Hello,

We run a chain of restaurants and want a small self-driving robot that carries dishes from the kitchen to the tables and brings used crockery back. It needs two open trays, a bin below them and a touchscreen for the staff. We would take 3,000 a year, run them ourselves and pay for the repairs.

Each tray carries 5 kg and the bin 10 kg. A tray must take a 260 mm plate and things 170 mm tall. Guests help themselves from either side, so the upper tray belongs 750 to 900 mm above the floor. Waiters look over the machine: 1,250 mm at most. Two people lift it into a van: 40 kg at most.

Our aisles narrow to 550 mm, and we want 60 mm free on each side. It should turn on the spot within a 600 mm circle. It drives at 0.8 m/s over wet-mopped tile, 5 degree ramps and 5 mm door sills, and runs 12 hours on a charge at a mean 35 W. Soup will be spilled on it.

Fully loaded on the level, it must stop from full speed within 0.4 m. It must stop by itself when its front meets a foot, and the emergency stop must still work with one contact welded shut.

Staff will shove it forward by the upper tray with 100 N, and it must not go over. They lean on the lower tray's rear rim with 150 N, knock the screen from behind with 100 N and strike the stop button with 150 N.

Our charging docks exist already: two sprung strips on the centre line, 64 and 92 mm above the floor, 29.4 V, 4.2 A.

Our technicians carry hand tools only. The battery and the wheels should be changed at the restaurant.

The maker builds small service robots. They assemble by hand and have no welders.

Regards,
Head of Restaurant Equipment

## Design

**A tall machine on a short base**

The turning circle and the push on the upper tray pull against each other. A 600 mm circle keeps the base short, while a hand at 815 mm wants it long. I allow 34 kg for the robot, or 54 kg with 20 kg of dishes. The parts I can add up come to 32.7 kg, or 320 N. I use that figure for tipping, because lighter is worse.

Guests reach in from both sides, so posts beside the trays are wrong. Two covered posts of about 40 mm would also take 80 mm of the 430 mm that the aisle leaves. I put one slim column at the front and let both trays cantilever to the rear. The rims stand at 572 and 815 mm. That leaves 192 mm of height over the lower tray at its tightest, beside the column.

The column is two aluminium extrusions, 50 x 30 mm with 5 mm walls. A 100 N push at the upper tray's rim gives 100 x 0.736 = 74 N·m at their feet. Shared by two sections of 5,900 mm3, that is 6.3 MPa, where 6063-T6 yields at some 170 MPa. Each tray sits on a die-cast bracket with four long ribs. The worst case is 150 N on the rear rim plus 5 kg of dishes, about 38 N·m where the ribs have run down to 10 mm. I get about 40 MPa there, low for A380, which yields at some 160 MPa.

The column's weight is forward, so the battery goes to the rear, across the rear casters. The centre of mass then lies near the middle of the base, at an estimated height of 293 mm.

**Five wheels on a floor that isn't flat**

Two driven wheels turn the robot on the spot. With the axle 30 mm ahead of the middle, the farthest corner is about 271 mm from the turning centre, a circle of 542 mm.

The casters must not lift the drive wheels. In a rigid frame, a 5 mm sill under the front caster raises the axle by 5 x 193/314 = 3 mm, and solid tyres then lose the floor. Separately sprung drive wheels cure that, but the body then stands on the three casters alone. Their triangle reaches only about 40 mm to each side of the centre of mass, so a sideways push under 20 N heels it onto the springs.

I use one die-cast rocker instead. It carries both drive wheels 62 mm behind its pivots and the front caster 77 mm ahead of them. The body rests on the two pivots and on two rear casters fixed to the chassis. The drive wheels can fall 8 mm and rise 10 mm against the casters. Light springs of about 9 N each press them down a little more.

The rocker lets the body nod forward when someone pushes. A pair of front casters at the corners would catch it, but each sweeps 43 mm as it swivels and would cut the round nose. Where a pair does fit, it stands no further forward than the single caster. So I add a small steel track roller in a fork under the nose, 8 mm off the floor and 130 mm ahead of the pivots. The body lands on it after 3.6 degrees, inside the rocker's 4.5. At the foot of a 5 degree ramp it does not stay clear. When the drive wheels get there, the floor under the roller has risen 192 x tan 5° = 16.8 mm, and the nose only 62 x tan 5° x 385/255 = 8.2 mm. That takes 8.6 mm of gap, so the roller touches and can take load off the drive wheels. It must sit higher, and still catch the body within the 4.5 degrees.

**What one wheel must do**

Fully loaded, climbing 5 degrees and gathering speed at 0.5 m/s2, the robot needs 46 N for the slope, 27 N for acceleration and about 11 N for rolling. That is 84 N, or 2.9 N·m at each 140 mm wheel. Full speed is 109 rev/min. A gearmotor for this is typically some 120 mm long, and two in line fill the 237 mm between the wheels, where the rocker and the leads must go. A direct-drive hub motor rated 4 N·m, 10 N·m at peak, sits inside the wheel and has no gears to wear. I buy the stator and magnets and build them into a die-cast hub on two 6002 bearings.

Braking uses the windings, chopped to 2.5 A a wheel: 2 x 2.5/0.07 = 71 N. More would begin to lift the rear casters, at an estimated 95 N.

**Power, stop and sight**

The dock's 29.4 V suits seven lithium cells in series, 25.9 V nominal. I take a 20.8 Ah pack: 539 Wh, or 15 hours at 35 W. Two relays in series feed the motors, and the stop button has two contacts in series, so one welded contact does not defeat the stop. A tape switch behind the bumper strip opens the same relays. It runs round the whole base but for a 14 mm gap at its lead.

The lidar hangs in a slot across the nose. Two stereo cameras look up and outward from under the slot, one under the head looks down at the floor ahead, and an infrared camera in the head watches the ceiling. The harness rises in the 40 mm gap between the uprights. Motor leads pass through the hollow axles and hang in slack loops, because the rocker moves.

**Built by hand, opened by technicians**

At 3,000 a year, moulds and dies are worth having. The chassis, rocker, hubs and tray brackets are die-cast in A380, since each gathers many bosses and seats in one piece. The covers are ABS mouldings, mostly 3 mm thick. Sheet parts are laser-cut, bent and screwed, so nothing needs a welder. The column's front is about 870 mm long and grows 1.6 mm over 20 K, so its six long screws lie in slots.

Against spills, the column's seams overlap, rubber strips lie behind three seams of the base, an upstand on the bin's rim turns water outward and the chassis has drains.

Assembly starts at the chassis: nose roller, bumper, rocker, drive wheels, casters. Then come the uprights, the deck with its electronics, the front covers, the head, the bin and the trays. The battery goes in near the end, so nearly everything is wired dead, and the rear cover closes the base. To change it, a technician takes out eight screws of the rear cover and two of the strap, unplugs the cover's leads and the pack, and slides it out to the rear.

**Check against the brief**

- Trays and bin, 5, 5 and 10 kg: met on calculated stress for the trays' brackets and the uprights; the bin and the other mouldings are to be tested.
- 260 mm plate, 170 mm height: met, with about 280 mm of flat pad and 192 mm.
- Upper tray height, reach from both sides: met, 815 mm, open on three sides. Touchscreen: met, 10.1 inches, at 1,032 mm.
- Height and mass: met as drawn, 1,111 mm and 34 kg. Ballast of 5 kg makes it 39 kg and leaves 1 kg for the brakes and the longer nose, which is to be weighed.
- Aisle and turning circle: met, 83 mm free on each side and 542 mm.
- 0.8 m/s and 5 degree ramp: met on torque, 2.9 of 4 N·m; missed at the ramp's foot until the nose roller sits higher. Climbing loaded needs a friction of 84/195 = 0.43, or 0.43 x 60/54 = 0.48 once the changes bring it to 60 kg, to be tested on wet tile.
- 5 mm sill: to be tested. From rest and loaded I estimate a friction of about 0.5.
- 12 hours: met on capacity, since 12 x 35 = 420 Wh is 78% of a new pack; the mean of 35 W is to be tested, with the brakes' current in it. The charging inlets' diodes keep the pack below 29.4 V, so how full it gets, and how far it may age, has to be worked out.
- Stop within 0.4 m: met as drawn on a dry, level floor. It needs a friction of 71/195 = 0.36, to be tested on wet tile. 54 kg and 71 N give 0.24 m, the windings' fading grip at the end adds about 0.02 m, and 0.1 s of reaction 0.08 m. If this list's changes bring the robot to 40 kg, or 60 kg loaded, that becomes 0.27 + 0.02 + 0.08 = 0.37 m, which is to be tested. Down a 5 degree ramp the stop is missed. The robot slows but does not come to rest: there is no holding brake, so it creeps on, and it can be pushed when stopped. Both drive wheels need spring-applied brakes that close near rest, can be freed by hand and hold the robot on the ramp with its full load and any added ballast, but together grip with less than the 95 N that lift the rear casters, since a power failure shuts them at full speed. The hubs have no room for them, so their place has to be worked out.
- Front touch: to be tested. The strip over the switch covers 25 to 48 mm above the floor. A push on the skirt above it is found only by the stalled wheels. After a touch at full speed the loaded robot still needs some 0.3 m to stop, so it pushes on against the foot. How soft the strip must be, or how slow the robot near people, has to be worked out.
- Welded contact: met by the circuit, for any one contact. A single contact in the stop button, welded shut, would hold both relays closed, so the button has two in series. That a press still opens one while the other is welded is to be tested.
- 100 N push on the upper tray: missed. Rolling freely, it stands a steady push of about 112 N. With the nose roller blocked, 320 N x 0.193 m over a hand height of 0.833 m gives 74 N. A quick shove may tip it from about 86 N and a sideways push from about 45 N; both are estimates to be tested. Holding 100 N with the roller blocked takes a lever of 100 x 0.833/320 = 0.26 m, so a nose some 70 mm longer, or about 5 kg of ballast in the tail. The turning circle would allow that nose; it costs room between tables, and this stays the design's weakest point. Either alone only just holds 100 N, so both must go in, within 40 kg and with more gap under the roller for the ramp. The ballast's size and place have to be worked out together with the nose and the brakes. The wheels must also stand wider apart against the sideways push; how far has to be worked out. The model below has none of the changes that this list still asks for; all of them must be in before release.
- 150 N lean: met for tipping. It acts at most 107 mm behind the rear casters, 16 N·m against 44 N·m from the weight. The tray's plastic rim is to be tested.
- Head knock and stop button: to be tested for short blows, the case I design for; missed for a held push. At that height one tips the robot from some 60 N if the roller is blocked, and from some 85 N even when it rolls freely. The button must face upward, where a blow cannot tip the robot. The column's back has no level place for it, so where it goes has to be worked out, and so has the longer nose for the head's 100 N.
- Dock: met, contacts at 64 and 92 mm. Nothing looks to the rear, so it backs the last 0.3 m on its encoders, which is to be tested. The tape switch therefore runs round the tail too: at the front alone, it would let the robot back on against a foot. The strip stands out 2 mm further than the contacts there, so whether the dock presses it is to be tested.
- Spills: to be tested.
- Repair on site: met for battery and casters, missed for the drive wheels. They sit under the deck and remain a workshop job. The rocker and chassis must let each one out from below, with its leads' plug in reach; how has to be worked out.
- Hand assembly without welding: met.

design.py (build123d, millimetres) builds the pieces and their assembly, and ends with product, the parts list, where each made piece names the folder of its shop programs. Part 1 of 4:

FILE: design.py
"""Origin on the floor under the middle of the base; it drives toward -y."""

import math
from functools import cache

from build123d import *


# ---- Skin
WALL = 3  # moulded covers
GAP = 0.5  # seam between two covers
COVE, SMALL_COVE = WALL / 2, 1  # radii of the mouldings' inside corners, in covers and in thinner walls
LAP, LAP_LIP, LAP_PLAY = 5, 1.15, 0.2  # the column's covers lap: a tongue lies behind the neighbour's lip
SEAL_WIDE, SEAL_LAP, SEAL_BEAD = 14, 6, 0.8  # a rubber strip lies behind the seams of the base
SIDE_DRAFT, SHUT_OFF = 1, 3  # degrees, on covers that are drawn along y, and on edges along which a mould's halves shut
# Front skin: height, half width, y of the widest line, y of the nose, fullness (2 is an ellipse)
FRONT_ROWS = ((48, 187.5, -44, -231.5, 2.5), (85, 187, -44, -231, 2.5), (154, 186, -44, -228.5, 2.5), (222, 185, -44, -223.5, 2.5),
              (245, 182, -45, -221.3, 2.56), (265, 172, -49, -219.3, 2.75), (286, 157, -57, -217, 3.08), (310, 143, -70, -214, 3.35),
              (340, 130, -87, -210, 3.45), (420, 113, -118, -200, 3.2), (520, 103, -135, -190, 2.8), (640, 98.5, -140, -183, 2.5),
              (720, 98, -140, -182, 2.5), (1030, 98, -140, -182, 2.5))
FRONT_LEVELS = (130, 150, 169, 187, 206, 222, 236, 249, 262, 275, 288, 302, 318, 336, 357, 382, 411, 444, 481, 521, 564, 610, 660, 712, 764, 816, 868, 920, 972, 1024)
TAIL_FULLNESS = 3.2  # rear half of the base
TUCK, DRIP_GAP = (1, 1.3), 1.2  # the rear cover's top draws in at the sides and behind, so that the bin's edge drips clear of it
SIDE_SEAM = -50  # y of the upright seam in the base's sides
SHOULDER, BIN_RIM, BIN_FLOOR = 236, 286, 232
# The seam between white and dark sweeps from the shoulder (y, z) up the column (z, y)
SWEEP = ((-100, SHOULDER), (-122, 237.5), (-143, 243), (-161, 254), (-173, 270))
SEAM_ROWS = ((BIN_RIM, -177), (310, -177), (340, -173), (420, -161), (520, -151), (640, -145.5), (720, -145), (1080, -145))
# Column's back: height, y of its crown, fullness, narrowing at the top
BACK_ROWS = ((BIN_RIM, -88, 2.4, 0), (320, -99, 2.9, 0), (400, -106.5, 3.8, 0), (500, -108, 4.5, 0), (890, -108, 4.5, 0), (950, -101, 4.2, 0),
             (1008, -92, 3.6, 0), (1030, -95, 3.3, 2), (1046, -103, 3, 7), (1057, -114, 2.8, 13), (1065, -126, 2.6, 19))
BACK_LEVELS = (BIN_RIM + GAP, 300, 316, 336, 360, 390, 425, 465, 505, 545, 585, 625, 665, 705, 745, 785, 820, 852, 882, 910, 936, 961, 983, 1001, 1016, 1029, 1040, 1050, 1058, 1065)
# Bin's hollow: height, half width, front, rear
BIN_ROWS = ((BIN_FLOOR - WALL, 114, -48, 157), (BIN_FLOOR, 121, -55, 164), (236, 128, -61, 171), (244, 134, -67, 178), (260, 139, -72, 184), (279, 142, -75, 187), (BIN_RIM, 145.5, -78, 190.5), (290, 149, -81, 194))
BIN_MIDDLE = -20
BACK_SEAMS = (508, 836)  # the column's back is three panels; the lower and the upper come off with the trays in place
CLEARANCE, STRIP_TOP, SKIRT_TOP, NOSE_FOOT = 25, 48, 79, 85
STRIP_PROUD, STRIP_WALL = 2.5, 7.5
UPSTAND_HIGH, UPSTAND_WALL = 8, 2  # on the bin's rim, inside the column's back
SLOT_TOP, SLOT_FLOOR, SLOT_BACK, SLOT_SLOPE = 154, 121, -148, 20  # the lidar's slot; heights at its back wall
EYE_X, EYE_Y, EYE_YAW, EYE_SIZE = 92, -191, 15, (45, 18)  # windows of the lower cameras
EYE_TILT, EYE_BEHIND, EYE_UNDER = 55, 10, 5.5  # each camera looks out past the slot's ceiling, from behind and under its window
NECK_EYE_Z, NECK_EYE_Y, NECK_EYE_TILT = 929, -176, 55  # it sees the floor from 0.1 to 1.8 m ahead of the bumper
NECK_SLOT, SCOOP_FLOOR, SCOOP_FOOT = (79, 921, 945), -169, 884  # width, sill and top of its opening; the scoop's depth and lower end
HEAD_GAP = 1.5  # under the head, as round the neck camera, the column's front has 2.5 mm to grow
BOW_Z, BOW_HIGH, BOW_KNOT, BOW_PEGS, PEG = 808, 2.5, (22, 21), (32, 62), 3
BOW_WING = ((15, -7.5), (50, -16.5), (76, -16.5), (76, 16.5), (50, 16.5), (15, 7.5))
PORT_Z, PORT_SIZE, PORT_FLOOR, PORT_FACE, PORT_EARS = 190, (108, 53), 211, 226, 64
PORT_HOLES = ((-30, 16.2), (0, 12.2), (30, 16.2))  # power button, service socket, charging socket
PORT_DEPTH = 22
CONTACT_Z, CONTACT_SIZE, CONTACT_SHEET, CONTACT_FACE, CONTACT_FEET = (64, 92), (90, 12), 1, 232, 53
CARRIER_Y, CARRIER_EARS = 217, 68
CONTACT_SLEEVE, TERMINAL_THICK = (5, 3.2, 3), 0.8  # brass sleeves through the carrier: the contacts' screws clamp metal only
GRILLE_Y, GRILLE_Z, GRILLE_PITCH, GRILLE_HOLE = 25, 208, 5.5, 2.5

# ---- Head, in its own frame: z out of the screen, y up the screen
HEAD_AT, HEAD_TILT = (0, -186, 1032), 30
HEAD_SIZE, HEAD_FULLNESS, HEAD_SEAM, HEAD_DEPTH = (297, 190), 4.2, -14, -46
BEZEL_ROWS = ((HEAD_SEAM - 2, -0.06), (HEAD_SEAM, 0), (-8, 0.5), (-4, 1.7), (-1.5, 3.6), (0, 5.5))  # depth, inset
HEAD_BACK_ROWS = ((HEAD_DEPTH, 19), (-43, 12.5), (-38, 7), (-30, 2.8), (-22, 0.8), (HEAD_SEAM, 0), (HEAD_SEAM + 2, -0.06))
GLASS_SIZE, GLASS_THICK, GLASS_RISE, GLASS_FULLNESS, GLASS_ROOM = (272, 157), 1.1, 5, 5, 1.2
TAPE_SIZE, TAPE_THICK = (274, 159), 0.5  # foam tape beds the glass
DISPLAY_SIZE = (217, 136)
WINDOW_SIZE, WINDOW_CORNER = (DISPLAY_SIZE[0] + 2, DISPLAY_SIZE[1] + 2), 1
PANEL_SIZE, PANEL_RISE, BEZEL_FACE = (229.5, 149, 5), 2.5, 1.25 * WALL  # the usual 10.1 inch LVDS module, behind the bezel's face
TAIL_X, TAIL_SLOT = 122, (4, 16)  # the touch glass's tail passes tape and bezel beside the display
DISPLAY_SOCKET, DISPLAY_SOCKET_Y = (20, 6, 3), -22
HEAD_SCREWS = [(x, y) for x in (-124, 124) for y in (-34, 42)]
HEAD_JOINT = -24  # depth at which the bezel's bosses meet the back's
HEAD_MOUNTS = [(x, y) for x in (-45, 45) for y in (-22, 14)]
HEAD_CABLE_HOLE = (0, -54, 20)
HEAD_BOARD_AT, HEAD_BOARD_SIZE = (0, 0, -31), (150, 90)
CEILING_EYE_WIDTH, CEILING_EYE_BACK, CEILING_EYE_EARS = 30, -31, ((-22, 66), (22, 66))
STOP_Z, STOP_FACE = 1008, -91.4  # stop button behind the head

# ---- Trays, with z = 0 at the rim's top
TRAY_Z = (572, 815)
TRAY_HALF, TRAY_FRONT, TRAY_WIDEST, TRAY_REAR = 192, -107.5, 35, 234
TRAY_WALL, TRAY_RECESS, TRAY_TOP, TRAY_RIM = 2.5, -4, -6.5, 4
PAN_ROWS = ((-24, 30), (-22, 18), (-18, 8.5), (-13, 3), (TRAY_TOP, 0.5), (-4, 0.2))  # depth, inset
ROOT_ROWS = ((-8, 143, 0, -63.3), (0, 140, 0.3, -64), (8, 133, 0.7, -66), (12.5, 127, 1.3, -68), (15, 121, 2, -71))  # height, half width, front inset, rear
ROOT_MIDDLE, ROOT_STEP = -82, -83
FOOT_HALF, FOOT_LOW, FOOT_HIGH, FOOT_THICK, LEAD_NOTCH, LEAD_Z = 48, -54, 8, 6, 7, 3  # the bracket's foot on the uprights
TRAY_SEAL_WIDE, TRAY_SEAL_THICK, TRAY_SEAL_CORNERS = 7, 6, (4, 0.5)
FOOT_SCREWS = [(x, z) for x in (-31, 31) for z in (-43, 1)]
TRAY_SCREWS = [(s * x, y) for s in (-1, 1) for x, y in ((66, -20), (142, 50), (30, 184))]
BRACKET_RIM = ((168, 14), (168, 110), (132, 174), (58, 213))  # the bracket reaches to 20 from the rim, where a hand leans
TRAY_GATE, GATE_ROOM = (0, 60), 10  # the top's sprue mark lies over a hole in the bracket
ROOT_SCREWS = ((-82, -83), (82, -83))
TRAY_BOARD_AT, TRAY_BOARD_SIZE, TRAY_BOARD_HOLES = (0, -87, 1.5), (110, 20), ((-49, 0), (49, 0))
PLATE_EYE = (36, 7)
LIGHT_SPAN, LIGHT_HIGH = (-15, 85), 3.5
PAD_BASE, PAD_RIM, PAD_RIB, PAD_PITCH = 1.8, 3.4, 0.8, 16

# ---- Running gear
WHEEL_D, WHEEL_WIDTH, WHEEL_INSIDE = 140, 45, 118.5
AXLE_Y, AXLE_Z = -30, WHEEL_D / 2  # ahead of the centre of mass, where the base is wide
# The suspension arm is one rocker for both drive wheels, behind its pivots, and the front caster, ahead of them. The rear casters are fast to the chassis,
# under the trays, so the body can neither heel nor fall back. Empty, front caster, drive wheels and rear casters bear 80, 155 and 85 N; with 20 kg, 120, 195 and 200 N
ARM_X, ARM_LENGTH, ARM_NOSE, ARM_HALF, ARM_UNDER, ARM_FLOOR, ARM_TOP, ARM_SEAT = 92, 62, 77, 18, -18, -14, 15, 17.3
ARM_WALL, ARM_TAIL, BEAM_HALF, TONGUE_HALF, KNUCKLE_END = 4.5, 125, 23, 16, 12
ARM_DROOP, ARM_BUMP = 4.5, 6  # the drive wheels fall 8 mm against the casters at the foot of a ramp, and rise 10 mm on a sill
PIVOT_X, PIVOT_Y, PIN_D, PIN_END, BUSH_D, LEAD_IN = 80, AXLE_Y - ARM_LENGTH, 10, 6, 12, 0.5
LUG_GAP, LUG_THICK, LUG_HALF, LUG_FOOT = 37.1, 5, 13, 48
LUG_FACE = LUG_GAP / 2 + LUG_THICK
SIDE_MILL, LUG_MILLED, KNUCKLE_MILLED = 12, (-10.5, 22), (-20, 18)  # cutter that faces lugs and knuckles, and its run from the pivot
# 0.86 N/mm and 9 N: the springs shift 20 N from the casters to the drive wheels
SPRING_AT, SPRING_D, SPRING_WIRE, SPRING_COILS, SPRING_FITTED, SPRING_FREE = 103, 25, 1.8, 10, 44, 55
# The bump stop (90 Shore A, 120 N/mm) cushions the last third of the rise. The droop stop, of cellular polyurethane, damps the body's nodding, and stiffens to 50 N
GUIDE_FOOT, GUIDE_LENGTH, DROOP_THICK, BUMP_LENGTH, BUMP_GAP = 40, 65, 10, 20, 7
AXLE_D, AXLE_FLATS, AXLE_BORE, AXLE_SEAT, AXLE_COLLAR, AXLE_END, CLAMP_SCREWS, CAP_THICK = 15, 12, 8, 17, 19, -45, 15, 8
FLATS_END = ARM_X + ARM_HALF - WHEEL_INSIDE
AXLE_JOURNAL, AXLE_SHANK = AXLE_D - 0.01, AXLE_D - 0.1  # g6: the inner rings stand still under the load, and slide on by hand
KEY_SIZE, KEY_LENGTH, KEY_Z, KEY_SUNK = 5, 10, 26, 3  # DIN 6885 A 5 x 5 x 10
BEARINGS_Z, BEARING_D, BEARING_WIDE = (2, 32), 32, 9  # 6002, along the axle from the wheel's inner face
BEARING_SEAT = BEARING_D - 0.02  # N7: the outer rings turn under the load
WAVE_THICK, WAVE_FITTED, WAVE_FREE = 0.3, 0.7, 1.1  # a wave washer takes up the lengths of axle, hub and lid
LID_THICK, HUB_FLANGE, FLANGE_R, HUB_R, ROTOR_R, LID_SCREW_R, LID_SCREWS = 4, 10, 63.5, 57, 54.5, 60, 6
CORE_Z, STATOR_R, STATOR_HOLLOW, STATOR_SLOTS, ROTOR_POLES, END_TURNS = (12, 34), 47.5, 28, 18, 20, 4
STATOR_YOKE, TOOTH_WIDE, TOOTH_SHOE, SHOE_GAP, TOOTH_LINER, WINDING_R, ROTOR_YOKE = 3, 5.5, 1.5, 4.2, 0.2, 45.4, 4
TOOTH_ROOT = STATOR_HOLLOW + STATOR_YOKE
ENCODER_RING, ENCODER_GAP = (44, 39, 3), 0.5  # outside, bore, width; it is read on its rim
REAR_CASTER_X, REAR_CASTER_Y = 90, 145
CASTERS = ((0, PIVOT_Y - ARM_NOSE), (-REAR_CASTER_X, REAR_CASTER_Y), (REAR_CASTER_X, REAR_CASTER_Y))
CASTER_TURNS = (45, 0, 0)  # the front plate points between the uprights
CASTER_D, CASTER_TRAIL, CASTER_HIGH, CASTER_PLATE, CASTER_HOLES, CASTER_PAD = 50, 18, 70, 3.2, 36, 50
# The nose roller catches the body when a push tips it forward, and lets it roll on. It clears sills, the foot of a ramp and the caster's swing
ROLLER_D, ROLLER_WIDE, ROLLER_BORE, ROLLER_CORE, ROLLER_WASHER = 16, 11, 5, 12, 12.5  # yoke track roller NATR5
ROLLER_Y, ROLLER_GAP, ROLLER_PIN = -222, 8, 24
ROLLER_Z = ROLLER_GAP + ROLLER_D / 2
FORK_GAP, FORK_THICK, FORK_WEB, FORK_BROW, FORK_DRAFT = 12.5, 6, (30, 5, 4), (-224, 30), 2  # web: reach, thickness and depth; brow: y and slope
FORK_BORE, FORK_MOUTH = ROLLER_BORE + 0.03, ROLLER_BORE + 0.6  # the pin is tight in the roller's core, and floats in the fork
HOOD_X, HOOD_WIDE, HOOD_R, HOOD_Z, HOOD_WALL, HOOD_FEET = 140.5, 58, 77, 77, 2, 85  # the mudguard over each drive wheel

# ---- Frame
CAST_WALL, CHASSIS_FLOOR, CHASSIS_INSET, RIM_TOP, PAD_TOP, CAST_STOCK = 4, 5, 8, 45, 76, 0.5
RIM_NOTCH = (177, -43, 37)  # x, y and floor of the notch for the tape switch's lead
WHEEL_WELL = (115.5, 166, 66)  # from x, to x, half length
DOMES, DOME_R, DOME_WALL, DOME_FRONT = CASTERS[1:], 48, 3, -217.5  # over the rear casters; front of the nose's dome
DOME_SLOT = (3.5, 51)  # play and floor of the slot for the arm's tongue
DRAINS = [(s * x, y) for s in (-1, 1) for x, y in ((33, -80), (33, -12), (33, 30), (22, 110), (22, 195), (88, -106), (88, -45), (88, 70), (74, 20), (118, -150), (154, 135))]
POSTS = ((-112, -120), (112, -120), (-151, 102), (151, 102))
POST_FOOT, POST_SEAT, POST_D = 40, 34, 16
SKIRT_TABS = ((148, -152, -33), (108, -195, -59), (50, -213, -82))  # x and y of each screw, and the way out to the wall
SKIRT_SCREWS = [(s * x, y) for x, y, _ in SKIRT_TABS for s in (-1, 1)]
SKIRT_PEGS, SKIRT_FLANGE, SKIRT_RIB, TAB_WIDE = ((-174.3, -64), (174.3, -64)), 10, 1.8, 16
SKIRT_HOLE = 4.8  # ISO 273 coarse: the moulding's length scatters against the chassis'
EYE_FOOT_SCREWS = ((-8, 31), (8, 31))  # from under the window's middle
# The pack lies across the rear casters, against the column's weight, and slides out to the rear
BATTERY_SIZE, BATTERY_Y, CRADLE_Z, CRADLE_SHEET, THIN_SHEET, FOAM_THICK, FOAM_FITTED = (160, 112, 96), 128, 77.5, 3, 2, 3, 2.1
BATTERY_LEAD, BATTERY_PLAY = (-50, 44, 4), 0.5  # x, height and length of the lead's sleeve
BATTERY_SCREWS = [(x, REAR_CASTER_Y + y) for x in (-REAR_CASTER_X, REAR_CASTER_X) for y in (-34, 34)]
STRAP_SCREWS = ((-14, -13), (14, -13))  # x, and height over the cradle's underside
UPRIGHT_X, UPRIGHT_Y, UPRIGHT_SIZE, UPRIGHT_WALL, UPRIGHT_TOP = 45, -130, (50, 30), 5, 985
UPRIGHT_FRONT, UPRIGHT_REAR, UPRIGHT_SIDE = UPRIGHT_Y - UPRIGHT_SIZE[1] / 2, UPRIGHT_Y + UPRIGHT_SIZE[1] / 2, UPRIGHT_X + UPRIGHT_SIZE[0] / 2
SEAT_PLAY, FENCE_HIGH = 0.15, 5  # each upright stands in a milled groove, between two fences
COVER_X, COVER_Z = 59, (400, 730, 900)  # screws from the column's back through the uprights into its front
COVER_FLOAT = 4  # they lie in slots, for the front's shrinkage and its growth with heat
PANEL_Z, CLIP_Z = (320, 610, 960), (340, 640, 840)  # short screws that locate each back panel; clips of the harness
GUSSET_Z, HEAD_BRACKET_Z = (105, 160), (930, 970)
GUSSET_TOP_SCREWS = [(x, y) for x in (-48, 48) for y in (-100, -64)]
BRACKET_X, LIDAR_BRACKET_Z, NECK_BRACKET_Z, NOSE_Z = 31, 214, 880, 149.5
LIDAR_Y, LIDAR_D, LIDAR_BODY, LIDAR_TOP, LIDAR_HOLES, LIDAR_ROOM = -184, 52, (60, 60, 32), 192, 46, 2.5
DECK_Z, THICK_SHEET, HEAD_SHEET, DECK_HALF, DECK_REAR = 184, 4, 3, 166, 200
FRONT_EAR_X, FRONT_EAR_Z, REAR_EAR_X, REAR_EAR_Z, EAR_WIDE = 136, 167, 97, (120, 166), 28
SIDE_EAR_X, SIDE_EAR_Y, SIDE_EAR_LEAN, SIDE_SCREW_Y, SIDE_SCREW_Z, SIDE_SEAT = 181.5, (-60, -26), 0.8, -37, (70, 160), 2.5  # they hold the rear cover's sides, and back the seam
DECK_HOLES, DECK_HOLE_D = ((-115, 8), (115, 8)), 24
BIN_SCREWS = ((-78, -22), (78, -22), (-88, 112), (88, 112))
COMPUTER_Y, COMPUTER_SIZE, COMPUTER_PLUG = 0, (126, 90, 32), (13, 7, 25)
# Its ports: x, y on the wall, and the way that the plug stands out
COMPUTER_PORTS = {**{name: (x, -45, (0, -1, 0)) for name, x in zip(("left camera", "neck camera", "lidar", "head", "right camera"), range(-36, 37, 18))},
                  "supply": (-63, 36, (-1, 0, 0)), "service": (-63, 20, (-1, 0, 0)), "host": (63, 8, (1, 0, 0))}
COMPUTER_SCREWS = [(x, COMPUTER_Y + y) for x in (-52, 52) for y in (-51, 51)]
SPEAKER_X, SPEAKER_SCREWS = 158, (-26, 26)
STANDOFF, BOARD_THICK, BOARD_EDGE = 10, 1.6, 5
POWER_BOARD_AT, POWER_BOARD_SIZE = (0, 112), (156, 100)
DRIVER_AT, DRIVER_SIZE = ((-119, -59), (119, -59)), (62, 106)
MOTION_AT, MOTION_SIZE = (112, 62), (62, 76)
# Keyed plugs in their sockets: length, width and height over the board
PLUGS = {"XT60": (15.5, 34, 8.4), "XT30": (10.2, 5.2, 16), "VH 2": (7.9, 8.5, 16), "VH 3": (11.8, 8.5, 16), "XH 2": (7.4, 5.7, 10), "XH 3": (9.9, 5.7, 10), "XH 4": (12.4, 5.7, 10),
         "XH 5": (14.9, 5.7, 10), "XH 8": (22.4, 5.7, 10), "XH 10": (27.4, 5.7, 10), "PH 4": (9.9, 4.5, 8),
         "GH 2": (5.8, 4.2, 6), "GH 3": (7, 4.2, 6), "GH 4": (8.3, 7.2, 4.3), "GH 12": (18.3, 4.2, 6), "FFC 6": (7.1, 10, 2)}
SIDE_ENTRY = {"XT60": 32, "GH 4": -5.4, "FFC 6": -8}  # these lie flat, for want of headroom: the y at which the lead leaves
POWER_PINS = {"XT60": (2, 7.2, 2.7), "XT30": (2, 5, 1.8), "VH 2": (2, 3.96, 1.7), "VH 3": (3, 3.96, 1.7)}  # count, pitch, hole
NECK_PLUG, STOP_PLUG, NECK_PLUG_Z = (12, 18, 30), (12, 8, 30), 885  # in-line plugs of the head and the stop button, between the uprights
# Sockets on each board: kind, x, y, turn
POWER_SOCKETS = {"battery": ("XT60", -50, 33, 0), "left bus": ("XT30", -57, -42, 0), "right bus": ("XT30", -42, -42, 0), "stop": ("XH 2", 20, -43, 0), "charger": ("VH 2", 56, 43, 0),
                 "dock": ("VH 2", 12, 43, 0), "button": ("XH 2", -8, 43, 0), "computer": ("VH 2", -8, -43, 0), "head": ("VH 2", 6, -43, 0), "motion": ("XH 10", 48, -43, 0)}
DRIVER_SOCKETS = {"bus": ("XT30", 24, 35, 90), "phases": ("VH 3", -2, 45, 0), "sensors": ("XH 8", -26, -27, 90), "can": ("XH 4", -4, -47, 0)}
MOTION_SOCKETS = {"power": ("XH 10", 0, 33, 0), "left can": ("XH 4", -9, -33, 0), "right can": ("XH 4", 9, -33, 0), "host": ("XH 3", -26, -14, 90), "bumper": ("XH 5", -26, 12, 90),
                  "lower tray": ("PH 4", 26, -10, 90), "upper tray": ("PH 4", 26, 10, 90)}  # only sockets of one pin-out take the same plug
HEAD_SOCKETS = {"power": ("XH 2", -30, -36, 0), "link": ("XH 4", 0, -32, 0), "speakers": ("XH 4", 30, -38, 0), "display": ("GH 12", 0, 36, 0), "ceiling": ("XH 4", 42, 38, 0),
                "touch": ("FFC 6", 66, GLASS_RISE, 90)}
TRAY_SOCKETS = {"lead": ("GH 4", 0, 2, 0), "left light": ("GH 2", -36, 0, 90), "right light": ("GH 2", 36, 0, 270), "sensor": ("GH 3", 17, 3, 180)}
PILOT, PILOT_DRAFT = {2.9: 2.3, 3: 2.4, 4.2: 3.3}, -0.6  # cored holes for thread-forming screws

# ---- Frames worked out from the sizes
BASE = (Align.CENTER, Align.CENTER, Align.MIN)
HANGING = (Align.CENTER, Align.CENTER, Align.MAX)
SIDES = (-1, 1)
UP, DOWN, AHEAD, BEHIND = [0, 0, 1], [0, 0, -1], [0, -1, 0], [0, 1, 0]
HEAD = Location(HEAD_AT, (90 - HEAD_TILT, 0, 0))
HEAD_BACK_PLANE = Plane(HEAD * Pos(0, 0, HEAD_DEPTH))
SHOULDER_PLANE = Plane(Location((0, SIDE_SEAM, SHOULDER), (-0.6, 0, 0)))  # the rear cover's edges close in toward its crown, for draft
HEEL_PLANE = Plane(Location((0, SIDE_SEAM, STRIP_TOP + 0.2), (0.6, 0, 0)))
COLUMN_FOOT = Plane(Location((0, SEAM_ROWS[0][1] - 5, BIN_RIM + GAP), (0.6, 0, 0)))
BACK_FEET = [COLUMN_FOOT, *(Plane(Location((0, SEAM_ROWS[4][1], z + GAP / 2), (0.6, 0, 0))) for z in BACK_SEAMS)]
BACK_TOPS = [*(Plane(Location((0, SEAM_ROWS[4][1], z - GAP / 2), (-0.6, 0, 0))) for z in BACK_SEAMS), HEAD_BACK_PLANE.offset(-GAP)]
TONGUE_ENDS = [BACK_FEET[1].reverse().offset(LAP), BACK_TOPS[1].offset(LAP)]
SLOT_CEILING = Plane(Location((0, SLOT_BACK, SLOT_TOP), (-SIDE_DRAFT, 0, 0)))
SLOT_FLOOR_AT = Location((0, SLOT_BACK, SLOT_FLOOR), (SLOT_SLOPE, 0, 0))
EYE_DOWN = (EYE_Y - SLOT_BACK) / math.cos(math.radians(SLOT_SLOPE))
EYES = [SLOT_FLOOR_AT * Location((s * EYE_X, EYE_DOWN, -WALL), (0, 0, s * EYE_YAW)) for s in SIDES]
EYE_STANDS = [Location((at.position.X, at.position.Y, 0), (0, 0, s * EYE_YAW)) for s, at in zip(SIDES, EYES)]
EYE_LENS = Location((0, EYE_BEHIND, EYES[0].position.Z - EYE_UNDER), (EYE_TILT, 0, 0))
EYE_SCREWS = [tuple((stand * Pos(x, y)).position)[:2] for stand in EYE_STANDS for x, y in EYE_FOOT_SCREWS]
NECK_EYE = Location((0, NECK_EYE_Y, NECK_EYE_Z), (90 + NECK_EYE_TILT, 0, 0))
DECK_TOP, BOARD_Z, BATTERY_Z = DECK_Z + THICK_SHEET, DECK_Z + STANDOFF, CRADLE_Z + CRADLE_SHEET
PLATE_HOLES = [(i * CASTER_HOLES / 2, j * CASTER_HOLES / 2) for i in SIDES for j in SIDES]
CASTER_SEATS = [Location(at, turn) for at, turn in zip(CASTERS, CASTER_TURNS)]
CASTER_SCREWS = [tuple((seat * Pos(x, y)).position)[:2] for seat in CASTER_SEATS for x, y in PLATE_HOLES]
GUIDES = [(s * ARM_X, PIVOT_Y + SPRING_AT) for s in SIDES]
HOOD_SCREWS = [(s * HOOD_X, AXLE_Y + t * HOOD_FEET) for s in SIDES for t in SIDES]
LUGS_X = [s * PIVOT_X + t * (LUG_GAP + LUG_THICK) / 2 for s in SIDES for t in SIDES]
COVER_SCREWS = [(s * COVER_X, z) for z in COVER_Z for s in SIDES]
PANEL_SCREWS = [(s * COVER_X, z) for z in PANEL_Z for s in SIDES]
REAR_SCREWS = [(s * REAR_EAR_X, z) for z in REAR_EAR_Z for s in SIDES]
NOSE_SCREWS = [(s * x, NOSE_Z) for x in (COVER_X, FRONT_EAR_X) for s in SIDES]
PANEL_BACK = -BEZEL_FACE - PANEL_SIZE[2]
CARRIER_Z = sum(CONTACT_Z) / 2
REAR_BOSSES = [(s * x, y, z) for x, y, z in ((PORT_EARS, PORT_FLOOR + TRAY_WALL, PORT_Z), (CARRIER_EARS, CARRIER_Y, CARRIER_Z)) for s in SIDES]
GRILLE = [(GRILLE_Y + GRILLE_PITCH * (i + j / 2), GRILLE_Z + GRILLE_PITCH * j * math.sqrt(3) / 2) for j in range(-3, 4) for i in range(-3, 4) if abs(i + j) <= 3]


# ======== Helpers

def tan(degrees):
    return math.tan(math.radians(degrees))


def facing(at, way):
    """A place whose z points that way."""
    return Plane(at, x_dir=(0, 1, 0) if way[0] else (1, 0, 0), z_dir=way).location


def forward(spots, y):
    """Places (x, z) on the plane y that look to the front."""
    return [facing((x, y, z), (0, -1, 0)) for x, z in spots]


def rearward(spots, y):
    return [facing((x, y, z), (0, 1, 0)) for x, z in spots]


def upward(spots, z):
    return [Pos(x, y, z) for x, y in spots]


def downward(spots, z):
    return [facing((x, y, z), (0, 0, -1)) for x, y in spots]


def within(frames, places):
    return [frame * place for frame in frames for place in places]


def corners(size, at=(0, 0)):
    """A board's four mounting holes."""
    return [(at[0] + i * (size[0] / 2 - BOARD_EDGE), at[1] + j * (size[1] / 2 - BOARD_EDGE)) for i in SIDES for j in SIDES]


def boss(places, d, length, draft=0.0, mode=Mode.ADD):
    """A post along each place's z, d across at the place; it widens by the draft."""
    with Locations(*places):
        if draft:
            Cone(d / 2, d / 2 + length * tan(draft), length, align=BASE, mode=mode)
        else:
            Cylinder(d / 2, length, align=BASE, mode=mode)


def bore(places, d, length, draft=0.0):
    boss(places, d, length, draft, Mode.SUBTRACT)


def oval(at, d, stretch, length, draft=0.0):
    """A post along the place's z, stretched along its y; it widens by the draft."""
    with BuildPart() as post:
        with BuildSketch():
            SlotCenterToCenter(stretch, d, rotation=90)
        extrude(amount=length, taper=-draft)
    return at * post.part


def block(x0, x1, y0, y1, z0, z1):
    return Solid.make_box(x1 - x0, y1 - y0, z1 - z0, Plane((x0, y0, z0)))


def beyond(plane, reach=1500):
    """All that lies on the side to which the plane looks."""
    return plane.location * block(-reach, reach, -reach, reach, 0, reach)


def across(points, half=300):
    """A side outline (y, z), drawn out along x."""
    return Solid.extrude(Face(Wire.make_polygon([(-half, y, z) for y, z in points])), (2 * half, 0, 0))


def frustum(low, high, at=Location()):
    """A drafted pad or pocket between two rounded rectangles (length, width, corner radius, z, shift in y)."""
    wires = []
    for length, width, radius, z, *shift in (low, high):
        face = Face.make_rect(length, width)
        wires.append(Pos(0, sum(shift), z) * (face.fillet_2d(radius, face.vertices()) if radius else face).outer_wire())
    return at * Solid.make_loft(wires, ruled=True)


def bent(points, thickness, plane=Plane.YZ):
    """The section of a bent sheet whose middle runs through the points; the inside radius is one thickness."""
    line = [Vector(p) for p in points]
    ways = [(b - a).normalized() for a, b in zip(line, line[1:])]
    lefts = [Vector(-w.Y, w.X) for w in ways]
    mitres = [lefts[0], *((p + q) / (1 + p.dot(q)) for p, q in zip(lefts, lefts[1:])), lefts[-1]]
    face = Face(Wire.make_polygon([p - m * thickness / 2 for p, m in zip(line, mitres)] + [p + m * thickness / 2 for p, m in zip(line, mitres)][::-1]))
    for p, m, a, b in zip(line[1:], mitres[1:], ways, ways[1:]):
        inward = m * math.copysign(thickness / 2, a.cross(b).Z)
        for corner, radius in ((p + inward, thickness), (p - inward, 2 * thickness)):
            face = face.fillet_2d(radius, [face.vertices().sort_by_distance(corner)[0]])
    return plane.location * face


def turned(points, mode=Mode.ADD):
    """A profile (radius, z), revolved about z."""
    add(Solid.revolve(Face(Wire.make_polygon([(r, 0, z) for r, z in points])), 360, Axis.Z), mode=mode)


def level_edges(part, z):
    """The edges that lie flat at this height."""
    return part.edges().filter_by(lambda edge: all(abs((edge @ t).Z - z) < 0.01 for t in (0, 0.4, 1)))


def blend(rows, z):
    """The row at height z, on curves that pass through the given rows and never overshoot them."""
    rates = [[(v - u) / (b[0] - a[0]) for u, v in zip(a[1:], b[1:])] for a, b in zip(rows, rows[1:])]
    slopes = [rates[0], *([2 * p * q / (p + q) if p * q > 0 else 0 for p, q in zip(a, b)] for a, b in zip(rates, rates[1:])), rates[-1]]
    if not rows[0][0] < z < rows[-1][0]:
        k = 0 if z <= rows[0][0] else -1
        return [v + s * (z - rows[k][0]) for v, s in zip(rows[k][1:], slopes[k])]
    k = max(i for i, row in enumerate(rows) if row[0] < z)
    h = rows[k + 1][0] - rows[k][0]
    t = (z - rows[k][0]) / h
    return [(1 + 2 * t) * (1 - t) ** 2 * a + t * (1 - t) ** 2 * h * p + t * t * (3 - 2 * t) * b + t * t * (t - 1) * h * q
            for a, b, p, q in zip(rows[k][1:], rows[k + 1][1:], slopes[k], slopes[k + 1])]


def spot(shape, turn):
    """A point on half a section. shape: half width, y of the widest line, y of the crown, fullness, draft of the sides."""
    half, middle, crown, n, draft = shape
    c, s = math.cos(turn), abs(math.sin(turn))
    r = (abs(c) ** n + s ** n) ** (-1 / n)
    return Vector((half - tan(draft) * abs(crown - middle) * r * s) * r * c, middle + (crown - middle) * r * s)


def depth_at(shape, x):
    """The y of half a section at x."""
    half, middle, crown, n, _ = shape
    return middle + (crown - middle) * (1 - abs(x / half) ** n) ** (1 / n)


def curve(shape_at, z, wall, count=16):
    """Half a section at height z, one wall's thickness under the surface."""
    shape, points, ways = shape_at(z), [], []
    below, above = shape_at(z - 0.2), shape_at(z + 0.2)
    for k in range(count + 1):
        turn = k * math.pi / count
        early, late = max(turn - 1e-4, 0), min(turn + 1e-4, math.pi)
        way = (spot(shape, late) - spot(shape, early)) * (math.pi / count / (late - early))
        out = Vector(way.Y, -way.X).normalized() * math.copysign(1, shape[2] - shape[1]) if 0 < k < count else Vector(math.cos(turn), 0)
        slope = out.dot(spot(above, turn) - spot(below, turn)) / 0.4
        points.append(spot(shape, turn) - out * wall * math.hypot(1, slope) + Vector(0, 0, z))
        ways.append(way * (1 - wall / abs(shape[2] - shape[1])))
    return Edge.make_spline(points, [ways[0], ways[-1]], parameters=list(range(count + 1)), scale=False)


def outline(halves, z, wall=0.0):
    """A closed section of two halves, or of one; a room under a single half runs on past its open side."""
    edges = [curve(shape_at, z, wall) for shape_at in halves]
    if len(edges) == 1:
        a, b, shape = edges[0] @ 0, edges[0] @ 1, halves[0](z)
        past = Vector(0, math.copysign(2 * wall, shape[1] - shape[2]))
        path = [b, b + past, a + past, a] if wall > 0 else [b, a]
        edges += [Edge.make_line(p, q) for p, q in zip(path, path[1:])]
    return Wire(edges)


@cache
def form(halves, levels, wall=0.0):
    """A smooth solid through the sections at these heights; with a wall, the room inside it."""
    return Solid.make_loft([outline(halves, z, wall) for z in levels])


def slab(halves, z0, z1, inset, top_inset=None, read=None):
    """A straight-sided solid on one section, inset from it."""
    level = z0 if read is None else read
    flat = [lambda z, shape=shape_at(level): shape for shape_at in halves]
    if top_inset is None:
        return Solid.extrude(Face(outline(flat, z0, inset)), (0, 0, z1 - z0))
    return Solid.make_loft([outline(flat, z0, inset), outline(flat, z1, top_inset)], ruled=True)


def steps(z0, z1, count):
    return tuple(z0 + (z1 - z0) * k / count for k in range(count + 1))


def paced(shape_at, z0, z1, count):
    """Heights that lie evenly along a strongly curved side."""
    heights, run = steps(z0, z1, 400), [0]
    for a, b in zip(heights, heights[1:]):
        run.append(run[-1] + math.hypot(b - a, shape_at(b)[0] - shape_at(a)[0]))
    return tuple(min(zip(heights, run), key=lambda p: abs(p[1] - goal))[0] for goal in steps(0, run[-1], count))


# ======== The skin

def front_half(z):
    return (*blend(FRONT_ROWS, z), SIDE_DRAFT)


def tail_half(z):
    half, middle, _, _ = blend(FRONT_ROWS, z)
    return half, middle, half - FRONT_ROWS[0][1] - FRONT_ROWS[0][3], TAIL_FULLNESS, SIDE_DRAFT


def rear_cover_half(z):
    (half, _, crown, *rest), rise = tail_half(z), (z / SHOULDER) ** 6
    return half - TUCK[0] * rise, SIDE_SEAM + GAP, crown - TUCK[1] * rise, *rest


def column_back_half(z):
    (half, middle, crown, n, _), (seam,), (rear, fullness, narrowing) = front_half(z), blend(SEAM_ROWS, z), blend(BACK_ROWS, z)
    edge = (half - tan(SIDE_DRAFT) * (middle - seam)) * (1 - ((seam - middle) / (crown - middle)) ** n) ** (1 / n)
    return edge - narrowing - 0.3, seam + GAP, rear, fullness, 2 * SIDE_DRAFT


def bin_front_half(z):
    half, front, _ = blend(BIN_ROWS, z)
    return half, BIN_MIDDLE, front, 3.5, 0


def bin_rear_half(z):
    half, _, rear = blend(BIN_ROWS, z)
    return half, BIN_MIDDLE, rear, TAIL_FULLNESS, 0


def pillow(size, fullness, rows=((0, 0), (1, 0)), rise=0):
    """The two halves of a rounded panel whose rim steps in by the rows."""
    return tuple(lambda z, s=s: (size[0] / 2 - blend(rows, z)[0], rise, rise + s * (size[1] / 2 - blend(rows, z)[0]), fullness, 0) for s in SIDES)


def dish(rows=((0, 0), (1, 0))):
    """The two halves of a tray."""
    return tuple(lambda z, end=end, s=s, n=n: (TRAY_HALF - blend(rows, z)[0], TRAY_WIDEST, end - s * blend(rows, z)[0], n, 0)
                 for end, s, n in ((TRAY_FRONT, -1, 3), (TRAY_REAR, 1, 2.6)))


FRONT, TUB, TAIL, COLUMN_BACK, BIN = (front_half,), (front_half, tail_half), (rear_cover_half,), (column_back_half,), (bin_front_half, bin_rear_half)
BEZEL, HEAD_BACK = pillow(HEAD_SIZE, HEAD_FULLNESS, BEZEL_ROWS), pillow(HEAD_SIZE, HEAD_FULLNESS, HEAD_BACK_ROWS)
GLASS, TRAY, PAN = pillow(GLASS_SIZE, GLASS_FULLNESS, rise=GLASS_RISE), dish(), dish(PAN_ROWS)
ROOT = (lambda z: (blend(ROOT_ROWS, z)[0], ROOT_MIDDLE, TRAY_FRONT + 0.2 + blend(ROOT_ROWS, z)[1], 2.1, 0),
        lambda z: (blend(ROOT_ROWS, z)[0], ROOT_MIDDLE, blend(ROOT_ROWS, z)[2], 2.5, 0))
TAIL_LEVELS = (40, 75, 108, 138, 164, 186, 204, 219, 232, 244)
SHOULDER_LEVELS, NOSE_LEVELS = steps(228, 293, 7), steps(80, 165, 3)


@cache
def ahead_of_seam(shift=0.0):
    """The white side of the sweeping seam; shift moves the seam toward the dark side."""
    line = [Vector(y, z) for y, z in SWEEP] + [Vector(blend(SEAM_ROWS, z)[0], z) for z in BACK_LEVELS[1:]]
    ways = [Vector(-1, 0), *((b - a).normalized() for a, b in zip(line, line[2:])), Vector(0, 1)]
    line = [Vector(-300, p.X + shift * w.Y, p.Y - shift * w.X) for p, w in zip(line, ways)]
    side = SIDE_SEAM + min(shift, 0)
    path = [line[-1], Vector(-300, -400, line[-1].Z), Vector(-300, -400, 0), Vector(-300, side, 0), Vector(-300, side, line[0].Z - 0.8), line[0]]
    edges = [Edge.make_spline(line, [(0, -1, 0.02), (0, 0, 1)]), *(Edge.make_line(p, q) for p, q in zip(path, path[1:]))]
    return Solid.extrude(Face(Wire(edges)), (600, 0, 0))


def along_seams(section, levels):
    """A strip up each of the column's long seams. section: points (depth under the back's skin, distance behind the seam)."""
    rows = [(z, column_back_half(z)[0], math.hypot(1, column_back_half(z + 0.5)[0] - column_back_half(z - 0.5)[0]), blend(SEAM_ROWS, z)[0]) for z in levels]
    return [Solid.make_loft([Wire.make_polygon([(s * (half - depth * slant), seam + y, z) for depth, y in section]) for z, half, slant, seam in rows]) for s in SIDES]


def seam_tongues():
    face, back = LAP_LIP + LAP_PLAY, WALL - 0.4
    return along_seams(((face, -GAP), (face + 0.2, LAP - GAP), (back - 0.06, LAP - GAP), (back, -GAP)), (BIN_RIM + 1, *BACK_LEVELS[1:-4]))


def seam_rebates(grown=0.0):
    return along_seams(((LAP_LIP - grown, -GAP), (LAP_LIP + 0.22 - grown, LAP + grown), (2 * WALL, LAP + grown), (2 * WALL, -GAP)), (BIN_RIM, *BACK_LEVELS[1:-3]))

def slot_room(grown=0.0):
    """The lidar's slot, across the whole nose."""
    back, floor = SLOT_BACK + grown, SLOT_FLOOR - grown / math.cos(math.radians(SLOT_SLOPE))
    foot = back - (SLOT_TOP - SLOT_FLOOR) * tan(0.7)
    room = across([(-250, floor - (SLOT_BACK + 250) * tan(SLOT_SLOPE)), (foot, floor + (foot - SLOT_BACK) * tan(SLOT_SLOPE)), (back + 30 * tan(0.7), SLOT_TOP + 30), (-250, SLOT_TOP + 30)])
    return room.fillet(COVE + grown, room.edges().sort_by_distance((0, foot, floor))[:1])


def lidar_notch():
    """In the slot's ceiling; it opens out to the rear."""
    r, lean = LIDAR_D / 2 + LIDAR_ROOM, math.radians(SHUT_OFF)
    x, y, end = r * math.cos(lean), -r * math.sin(lean), SIDE_SEAM - LIDAR_Y
    flare = x + (end - y) * tan(SHUT_OFF)
    with BuildPart() as notch:
        with BuildSketch(SLOT_CEILING), Locations((0, LIDAR_Y - SLOT_BACK)):
            Circle(r)
            Polygon((x, y), (flare, end), (-flare, end), (-x, y), align=None)
        extrude(amount=15, both=True)
    return notch.part


def neck_scoop(grown=0.0):
    """The scoop under the chin, through which the neck camera looks down."""
    wide, sill, _ = NECK_SLOT
    deep, mouth = 16, NECK_EYE_Z + 9 - SCOOP_FOOT
    return frustum((wide + 2 * grown, 10 + 2 * grown, 4 + grown, -grown, 4.5), (wide + 12 + 2 * grown, mouth + 2 * grown, 20 + grown, deep - grown, SCOOP_FOOT + mouth / 2 - sill),
                   facing((0, SCOOP_FLOOR, sill), AHEAD))


def neck_slot():
    """The camera's face stands in this opening, with room above and below."""
    wide, sill, top = NECK_SLOT
    return frustum((wide, top - sill, 4, -6), (wide + 0.6, top - sill + 0.6, 4.3, 18), facing((0, SCOOP_FLOOR, (sill + top) / 2), AHEAD))


def side_screws(proud=0.0):
    """Places on the deck's side ears, or so far outside them, that look outward."""
    lean = tan(SIDE_EAR_LEAN)
    return [facing((s * (SIDE_EAR_X + (DECK_Z - z) * lean), SIDE_SCREW_Y, z), (s, 0, lean)) * Pos(0, 0, proud) for s in SIDES for z in SIDE_SCREW_Z]


def eye_holes():
    """The openings for the lower cameras' windows, straight down through the slot's floor."""
    face = Face.make_rect(*EYE_SIZE)
    face = face.fillet_2d(EYE_SIZE[1] / 2 - 0.5, face.vertices())
    return [Solid.extrude(Pos(0, 0, -2) * at * face, (0, 0, 8)) for at in EYES]


def bin_hollow(grown=0.0, top=290):
    return form(BIN, paced(BIN[0], BIN_FLOOR - grown, top, 6), -grown)


def pan_keel(wall=0.0):
    """The swelling under a tray that hides its bracket's ribs; it is open toward the column."""
    low, half, nose = FOOT_LOW - 6 + wall, FOOT_HALF + 5 - wall, TRAY_FRONT - 30
    wires = []
    for z, width, tail in ((low, half, -88 - 1.6 * wall), (TRAY_RECESS, half + 5, 78 - 3 * wall)):
        face = Face(Wire.make_polygon([(-width, nose, z), (width, nose, z), (width, tail, z), (-width, tail, z)]))
        wires.append(face.fillet_2d(14 - wall, face.vertices().sort_by(Axis.Y)[-2:]).outer_wire())
    return Solid.make_loft(wires, ruled=True)


def pan_form(wall=0.0):
    return form(PAN, paced(PAN[0], TRAY_RECESS, PAN_ROWS[0][0] + wall, 4), wall)


def root_form(wall=0.0):
    return form(ROOT, paced(ROOT[0], ROOT_ROWS[0][0], ROOT_ROWS[-1][0] - wall, 5), wall)


def bezel_form(wall=0.0):
    return form(BEZEL, paced(BEZEL[0], HEAD_SEAM - 2, -BEZEL_FACE * wall / WALL, 5), wall)


def head_back_form(wall=0.0):
    return form(HEAD_BACK, paced(HEAD_BACK[0], HEAD_SEAM + 2, HEAD_DEPTH + wall, 5), wall)


# ======== Covers of base and column

def make_column_front():
    posts = [(x, UPRIGHT_FRONT, z) for x, z in COVER_SCREWS] + [(s * FRONT_EAR_X, UPRIGHT_FRONT, FRONT_EAR_Z) for s in SIDES]
    with BuildPart() as inside:
        boss([facing(p, (0, -1, 0)) * Rot(0, 0, 90) for p in posts], 8.4, 80, 0.6)
        add(SLOT_CEILING.location * block(-200, 200, -100, -GAP, -5, WALL))  # the slot's ceiling
        add(lidar_notch(), mode=Mode.SUBTRACT)
        add(neck_scoop(WALL))
        add(form(FRONT, FRONT_LEVELS, WALL / 2), mode=Mode.INTERSECT)
    with BuildPart() as cover:
        add(form(FRONT, FRONT_LEVELS))
        add(ahead_of_seam(), mode=Mode.INTERSECT)
        add(form(FRONT, FRONT_LEVELS, WALL), mode=Mode.SUBTRACT)
        add(inside.part)
        fillet(cover.edges(Select.NEW).filter_by(lambda edge: edge.center().Z > SLOT_TOP + COVE), COVE)
        add(seam_tongues())
        add([beyond(SLOT_CEILING.reverse()), beyond(HEAD_BACK_PLANE.offset(-HEAD_GAP))], mode=Mode.SUBTRACT)
        add(neck_scoop(), mode=Mode.SUBTRACT)
        add(neck_slot(), mode=Mode.SUBTRACT)
        bore(forward(bow_pegs(), -160), PEG + 0.1, 30)
        cores = []
        for x, y, z in posts:  # a seat for each M4 insert, cored on down to the wall
            deep = y - depth_at(front_half(z), abs(x) + 1) - WALL * (1.2 if abs(x) < 100 else 1.75)
            cores.append(facing((x, y, z), (0, -1, 0)) * Solid.revolve(Face(Wire.make_polygon([(0, 0, 0), (2.5, 0, 0), (2.5, 0, 8), (2.5 - (deep - 8) * tan(0.7), 0, deep), (0, 0, deep)])), 360, Axis.Z))
        add(cores, mode=Mode.SUBTRACT)
    return cover.part


def tray_windows():
    return [frustum((2 * FOOT_HALF + 3, FOOT_HIGH - FOOT_LOW + 3, 3, -12), (2 * FOOT_HALF + 3.6, FOOT_HIGH - FOOT_LOW + 3.6, 3.3, 12),
                    facing((0, TRAY_FRONT, z + (FOOT_HIGH + FOOT_LOW) / 2), (0, 1, 0))) for z in TRAY_Z]


@cache
def back_shell():
    slots = rearward(COVER_SCREWS, UPRIGHT_REAR)
    with BuildPart() as inside:
        boss(rearward(PANEL_SCREWS, UPRIGHT_REAR), 13, 20, 1)
        add([oval(at, 13, COVER_FLOAT, 20, 1) for at in slots])
        add(form(COLUMN_BACK, BACK_LEVELS, WALL / 2), mode=Mode.INTERSECT)
    with BuildPart() as cover:
        add(form(COLUMN_BACK, BACK_LEVELS))
        add(form(COLUMN_BACK, (BIN_RIM - 6, *BACK_LEVELS[1:]), WALL), mode=Mode.SUBTRACT)
        add(inside.part)
        boss(forward([(0, STOP_Z)], STOP_FACE), 34, 4.4, -3)  # flat seat for the stop button
        add([*tray_windows(), *seam_rebates()], mode=Mode.SUBTRACT)
        bore(rearward(PANEL_SCREWS, UPRIGHT_REAR + 2.5), 8.6, 20, 1)
        bore(rearward(PANEL_SCREWS, UPRIGHT_REAR), 4.5, 3)
        add([oval(at * Pos(0, 0, 2.5), 8.6, COVER_FLOAT, 20, 1) for at in slots], mode=Mode.SUBTRACT)
        add([oval(at, 4.5, COVER_FLOAT, 3) for at in slots], mode=Mode.SUBTRACT)
        bore(forward([(0, STOP_Z)], STOP_FACE), 22.3, 8, 1)  # panel hole to IEC 60947-5-1
    return cover.part


def back_panel(k):
    """The inner half of the middle panel's wall runs on as a tongue behind the lower and the upper panel."""
    ends = [beyond(BACK_FEET[k].reverse()), beyond(BACK_TOPS[k])]
    with BuildPart() as panel:
        add(back_shell())
        if k == 1:
            add([beyond(plane) for plane in TONGUE_ENDS], mode=Mode.SUBTRACT)
            add([end - form(COLUMN_BACK, BACK_LEVELS, (WALL + LAP_PLAY) / 2) for end in ends], mode=Mode.SUBTRACT)
        else:
            add(ends, mode=Mode.SUBTRACT)
            add(form(COLUMN_BACK, BACK_LEVELS, (WALL - LAP_PLAY) / 2) - [beyond(plane.offset(2 * GAP)) for plane in TONGUE_ENDS], mode=Mode.SUBTRACT)
    return panel.part


def make_lower_back():
    return back_panel(0)


def make_column_back():
    return back_panel(1)


def make_upper_back():
    return back_panel(2)


def over_nose():
    """All above the nose, whose back wall rises behind the slot's ceiling to take the screws."""
    return beyond(SLOT_CEILING.offset(-GAP)) - frustum((2 * FRONT_EAR_X + 20, 21, 0, SLOT_TOP - 5, SLOT_BACK), (2 * FRONT_EAR_X + 19, 20, 0, SLOT_TOP + 3, SLOT_BACK))


def make_nose():
    with BuildPart() as room:
        add(form(FRONT, NOSE_LEVELS, WALL))
        add(slot_room(WALL), mode=Mode.SUBTRACT)
        floor, back = (room.faces().filter_by(GeomType.PLANE).sort_by_distance(at)[0] for at in ((0, LIDAR_Y, SLOT_FLOOR), (0, SLOT_BACK, NOSE_Z)))
        fillet([edge for edge in floor.edges() + back.edges() if edge.geom_type != GeomType.LINE], COVE)
    with BuildPart() as nose:
        add(form(FRONT, NOSE_LEVELS))
        add(block(-300, 300, -300, SIDE_SEAM, NOSE_FOOT, SLOT_TOP + 8), mode=Mode.INTERSECT)
        add([over_nose(), slot_room()], mode=Mode.SUBTRACT)
        add(room.part, mode=Mode.SUBTRACT)
        add(eye_holes(), mode=Mode.SUBTRACT)
        bore(rearward(NOSE_SCREWS, SLOT_BACK - 2), 4.5, 8)
    return nose.part


def make_skirt():
    """A band on a flange. Each screw's tab has two gussets up the wall, three ribs stand against the caster's dome, and the ends sit on pegs."""
    tabs = [Location((s * x, y), 90 + s * (way - 90)) for x, y, way in SKIRT_TABS for s in SIDES]
    floor, top, half = STRIP_TOP + WALL, SKIRT_TOP - SEAL_LAP - 0.5, TAB_WIDE / 2
    with BuildPart() as gussets:
        add([frustum((SKIRT_RIB + 0.3, 40, 0, floor - 1), (SKIRT_RIB - 0.3, 40, 0, top), Pos(s * (half - 1.5), 0)) for s in SIDES])
        add(across([(-5, floor - 1), (-4.8, floor + 3), (9, top), (20, top), (20, floor - 1)]), mode=Mode.INTERSECT)
        add(frustum((TAB_WIDE, 26, 1.5, STRIP_TOP - 2, 7), (TAB_WIDE - 0.2, 25.8, 1.4, floor, 7)))
    with BuildPart() as room:
        add(slab(FRONT, floor, SKIRT_TOP + 1, WALL + 0.6, WALL - 0.1, STRIP_TOP))
        add(slab(FRONT, STRIP_TOP - 1, floor + 1, SKIRT_FLANGE + 0.1, SKIRT_FLANGE, STRIP_TOP))
        add([at * Rot(0, 0, -90) * gussets.part for at in tabs], mode=Mode.SUBTRACT)
        add([frustum((SKIRT_RIB + 0.3, 20, 0, STRIP_TOP - 2), (SKIRT_RIB - 0.3, 19.5, 0, top), Pos(x, DOME_FRONT - CAST_WALL - 9.5)) for x in (-16, 0, 16)], mode=Mode.SUBTRACT)
    with BuildPart() as skirt:
        add(slab(FRONT, STRIP_TOP, SKIRT_TOP, 0, 0.5))
        add(block(-300, 300, SIDE_SEAM, 0, 0, 100), mode=Mode.SUBTRACT)
        add(room.part, mode=Mode.SUBTRACT)
        add([frustum((12, TAB_WIDE, 2, STRIP_TOP), (11.9, TAB_WIDE - 0.1, 1.95, floor), Pos(x + math.copysign(1.7, x), y)) for x, y in SKIRT_PEGS])
        bore(upward([*SKIRT_SCREWS, *SKIRT_PEGS], STRIP_TOP), SKIRT_HOLE, WALL)
    return skirt.part


def make_bumper_strip():
    with BuildPart() as strip:
        add(Solid.make_loft([outline([lambda _, s=half(STRIP_TOP): s for half in TUB], z, inset)
                             for z, inset in zip(steps(CLEARANCE, STRIP_TOP, 4), (0, 0.6 - STRIP_PROUD, -STRIP_PROUD, 0.4 - STRIP_PROUD, -0.8))]))
        add(slab(TUB, CLEARANCE - 1, RIM_TOP, STRIP_WALL - STRIP_PROUD - 0.1, STRIP_WALL - STRIP_PROUD + 0.4, STRIP_TOP), mode=Mode.SUBTRACT)  # room for the tape switch
        add(slab(TUB, RIM_TOP - 1, STRIP_TOP + 1, CHASSIS_INSET + 2.4, read=STRIP_TOP), mode=Mode.SUBTRACT)  # the lip lies on the chassis' rim
    return strip.part


def port_outline(grown, y0, y1, draft=1):
    """The port's rounded outline between two depths; it widens toward y1."""
    length, high, more = PORT_SIZE[0] + 2 * grown, PORT_SIZE[1] + 2 * grown, abs(y1 - y0) * tan(draft)
    return frustum((length, high, high / 2 - 0.5, y0), (length + 2 * more, high + 2 * more, high / 2 - 0.5 + more, y1), facing((0, 0, PORT_Z), (0, 1, 0)))


def make_rear_cover():
    # Seats on the deck's side ears: their flanks slope into the wall, and they run out to the rear
    seat = Solid.make_loft([Wire.make_polygon([(-5, y, z), (5, y, z), (9, y, z + 2), (-9, y, z + 2)]) for y, z in ((-12, 1), (-10, 0), (11, 0), (70, -0.6))], ruled=True)
    with BuildPart() as inside:
        boss(rearward(REAR_SCREWS, DECK_REAR), 13, 30, 1)
        boss([facing(p, (0, 1, 0)) * Rot(0, 0, 90) for p in REAR_BOSSES], 6, 20, 1)
        add([at * seat for at in within(side_screws(), [Rot(0, 0, -90)])])
        add(form(TAIL, TAIL_LEVELS, WALL / 2), mode=Mode.INTERSECT)
    with BuildPart() as cover:
        add(form(TAIL, TAIL_LEVELS))
        add([beyond(SHOULDER_PLANE.offset(-DRIP_GAP)), beyond(HEEL_PLANE.reverse())], mode=Mode.SUBTRACT)
        add(form(TAIL, TAIL_LEVELS, WALL), mode=Mode.SUBTRACT)
        add(inside.part)
        fillet(cover.edges(Select.NEW).filter_by(lambda edge: edge.center().Y > DECK_REAR), COVE)
        bore(rearward(REAR_SCREWS, DECK_REAR + WALL), 8.6, 30, 1)
        bore(rearward(REAR_SCREWS, DECK_REAR), 4.5, WALL)
        bore(side_screws(SIDE_SEAT), 8.6, 6)
        bore(within(side_screws(-1), [Rot(0, 0, 45)]), 4.5, 8, 2)
        for x, y, z in REAR_BOSSES:
            bore(rearward([(x, z)], y), PILOT[2.9], depth_at(rear_cover_half(z), abs(x) + 2) - y - 2.2, PILOT_DRAFT)
        add(port_outline(0.3, 215, 235), mode=Mode.SUBTRACT)
        bore(rearward([(0, PORT_Z - PORT_SIZE[1] / 2 - 1)], 215), 14, 20, 1)  # finger notch under the flap
        add([frustum((CONTACT_SIZE[0] + 3, CONTACT_SIZE[1] + 2, 2, 220), (CONTACT_SIZE[0] + 3.6, CONTACT_SIZE[1] + 2.6, 2.3, 236), facing((0, 0, z), (0, 1, 0))) for z in CONTACT_Z], mode=Mode.SUBTRACT)
        bore([facing((s * 172, y, z), (s, 0, 0)) for y, z in GRILLE for s in SIDES], GRILLE_HOLE, 16)
    return cover.part


def bin_notch():
    """Room for the uprights and the harness."""
    return frustum((2 * UPRIGHT_SIDE + 4, 160, 4, BIN_RIM - 10, UPRIGHT_REAR + 2 - 80), (2 * UPRIGHT_SIDE + 3.4, 159.4, 3.7, BIN_RIM + 2, UPRIGHT_REAR + 2 - 80))


def make_bin():
    top, seam = BIN_RIM + UPSTAND_HIGH, SEAM_ROWS[0][1]
    with BuildPart() as upstand:  # what runs down the column's back is turned out over the rim, away from the harness
        add(slab(COLUMN_BACK, BIN_RIM - 1, top, WALL + 0.5, WALL + 0.7, top))
        add(slab(COLUMN_BACK, BIN_RIM - 1, top, WALL + 0.9 + UPSTAND_WALL, WALL + 0.7 + UPSTAND_WALL, top), mode=Mode.SUBTRACT)
        add(across([(seam + 1, BIN_RIM - 2), (seam + 1.3, top + 1), (-250, top + 1), (-250, BIN_RIM - 2)]), mode=Mode.SUBTRACT)
    with BuildPart() as room:
        add(form(TUB, steps(228, BIN_RIM - WALL, 6), WALL))
        add(bin_hollow(WALL, BIN_RIM - 1.5), mode=Mode.SUBTRACT)
        fillet(level_edges(room, BIN_RIM - WALL), COVE)
    with BuildPart() as liner:
        add(form(TUB, SHOULDER_LEVELS))
        add([beyond(SHOULDER_PLANE.reverse()), beyond(Plane.XY.offset(BIN_RIM))], mode=Mode.SUBTRACT)
        add(room.part, mode=Mode.SUBTRACT)
        add([ahead_of_seam(GAP), bin_notch()], mode=Mode.SUBTRACT)
        add(upstand.part)
        fillet(liner.edges(Select.NEW).filter_by(GeomType.LINE, reverse=True), SMALL_COVE)
        add(bin_hollow(WALL, BIN_RIM - 1.5))
        boss(upward(BIN_SCREWS, DECK_TOP), 13, BIN_FLOOR - DECK_TOP - 1, 1)  # wells down to the deck
        fillet(liner.edges(Select.NEW), COVE)
        add(bin_hollow(), mode=Mode.SUBTRACT)
        bore(upward(BIN_SCREWS, DECK_TOP + WALL), 8.6, BIN_FLOOR - DECK_TOP, 1)
        bore(upward(BIN_SCREWS, DECK_TOP), 4.5, WALL)
    return liner.part


def bow_pegs():
    return [(0, BOW_Z)] + [(s * x, BOW_Z) for x in BOW_PEGS for s in SIDES]


def bow_skin(inset):
    return slab(FRONT, -30, 30, inset, read=BOW_Z)
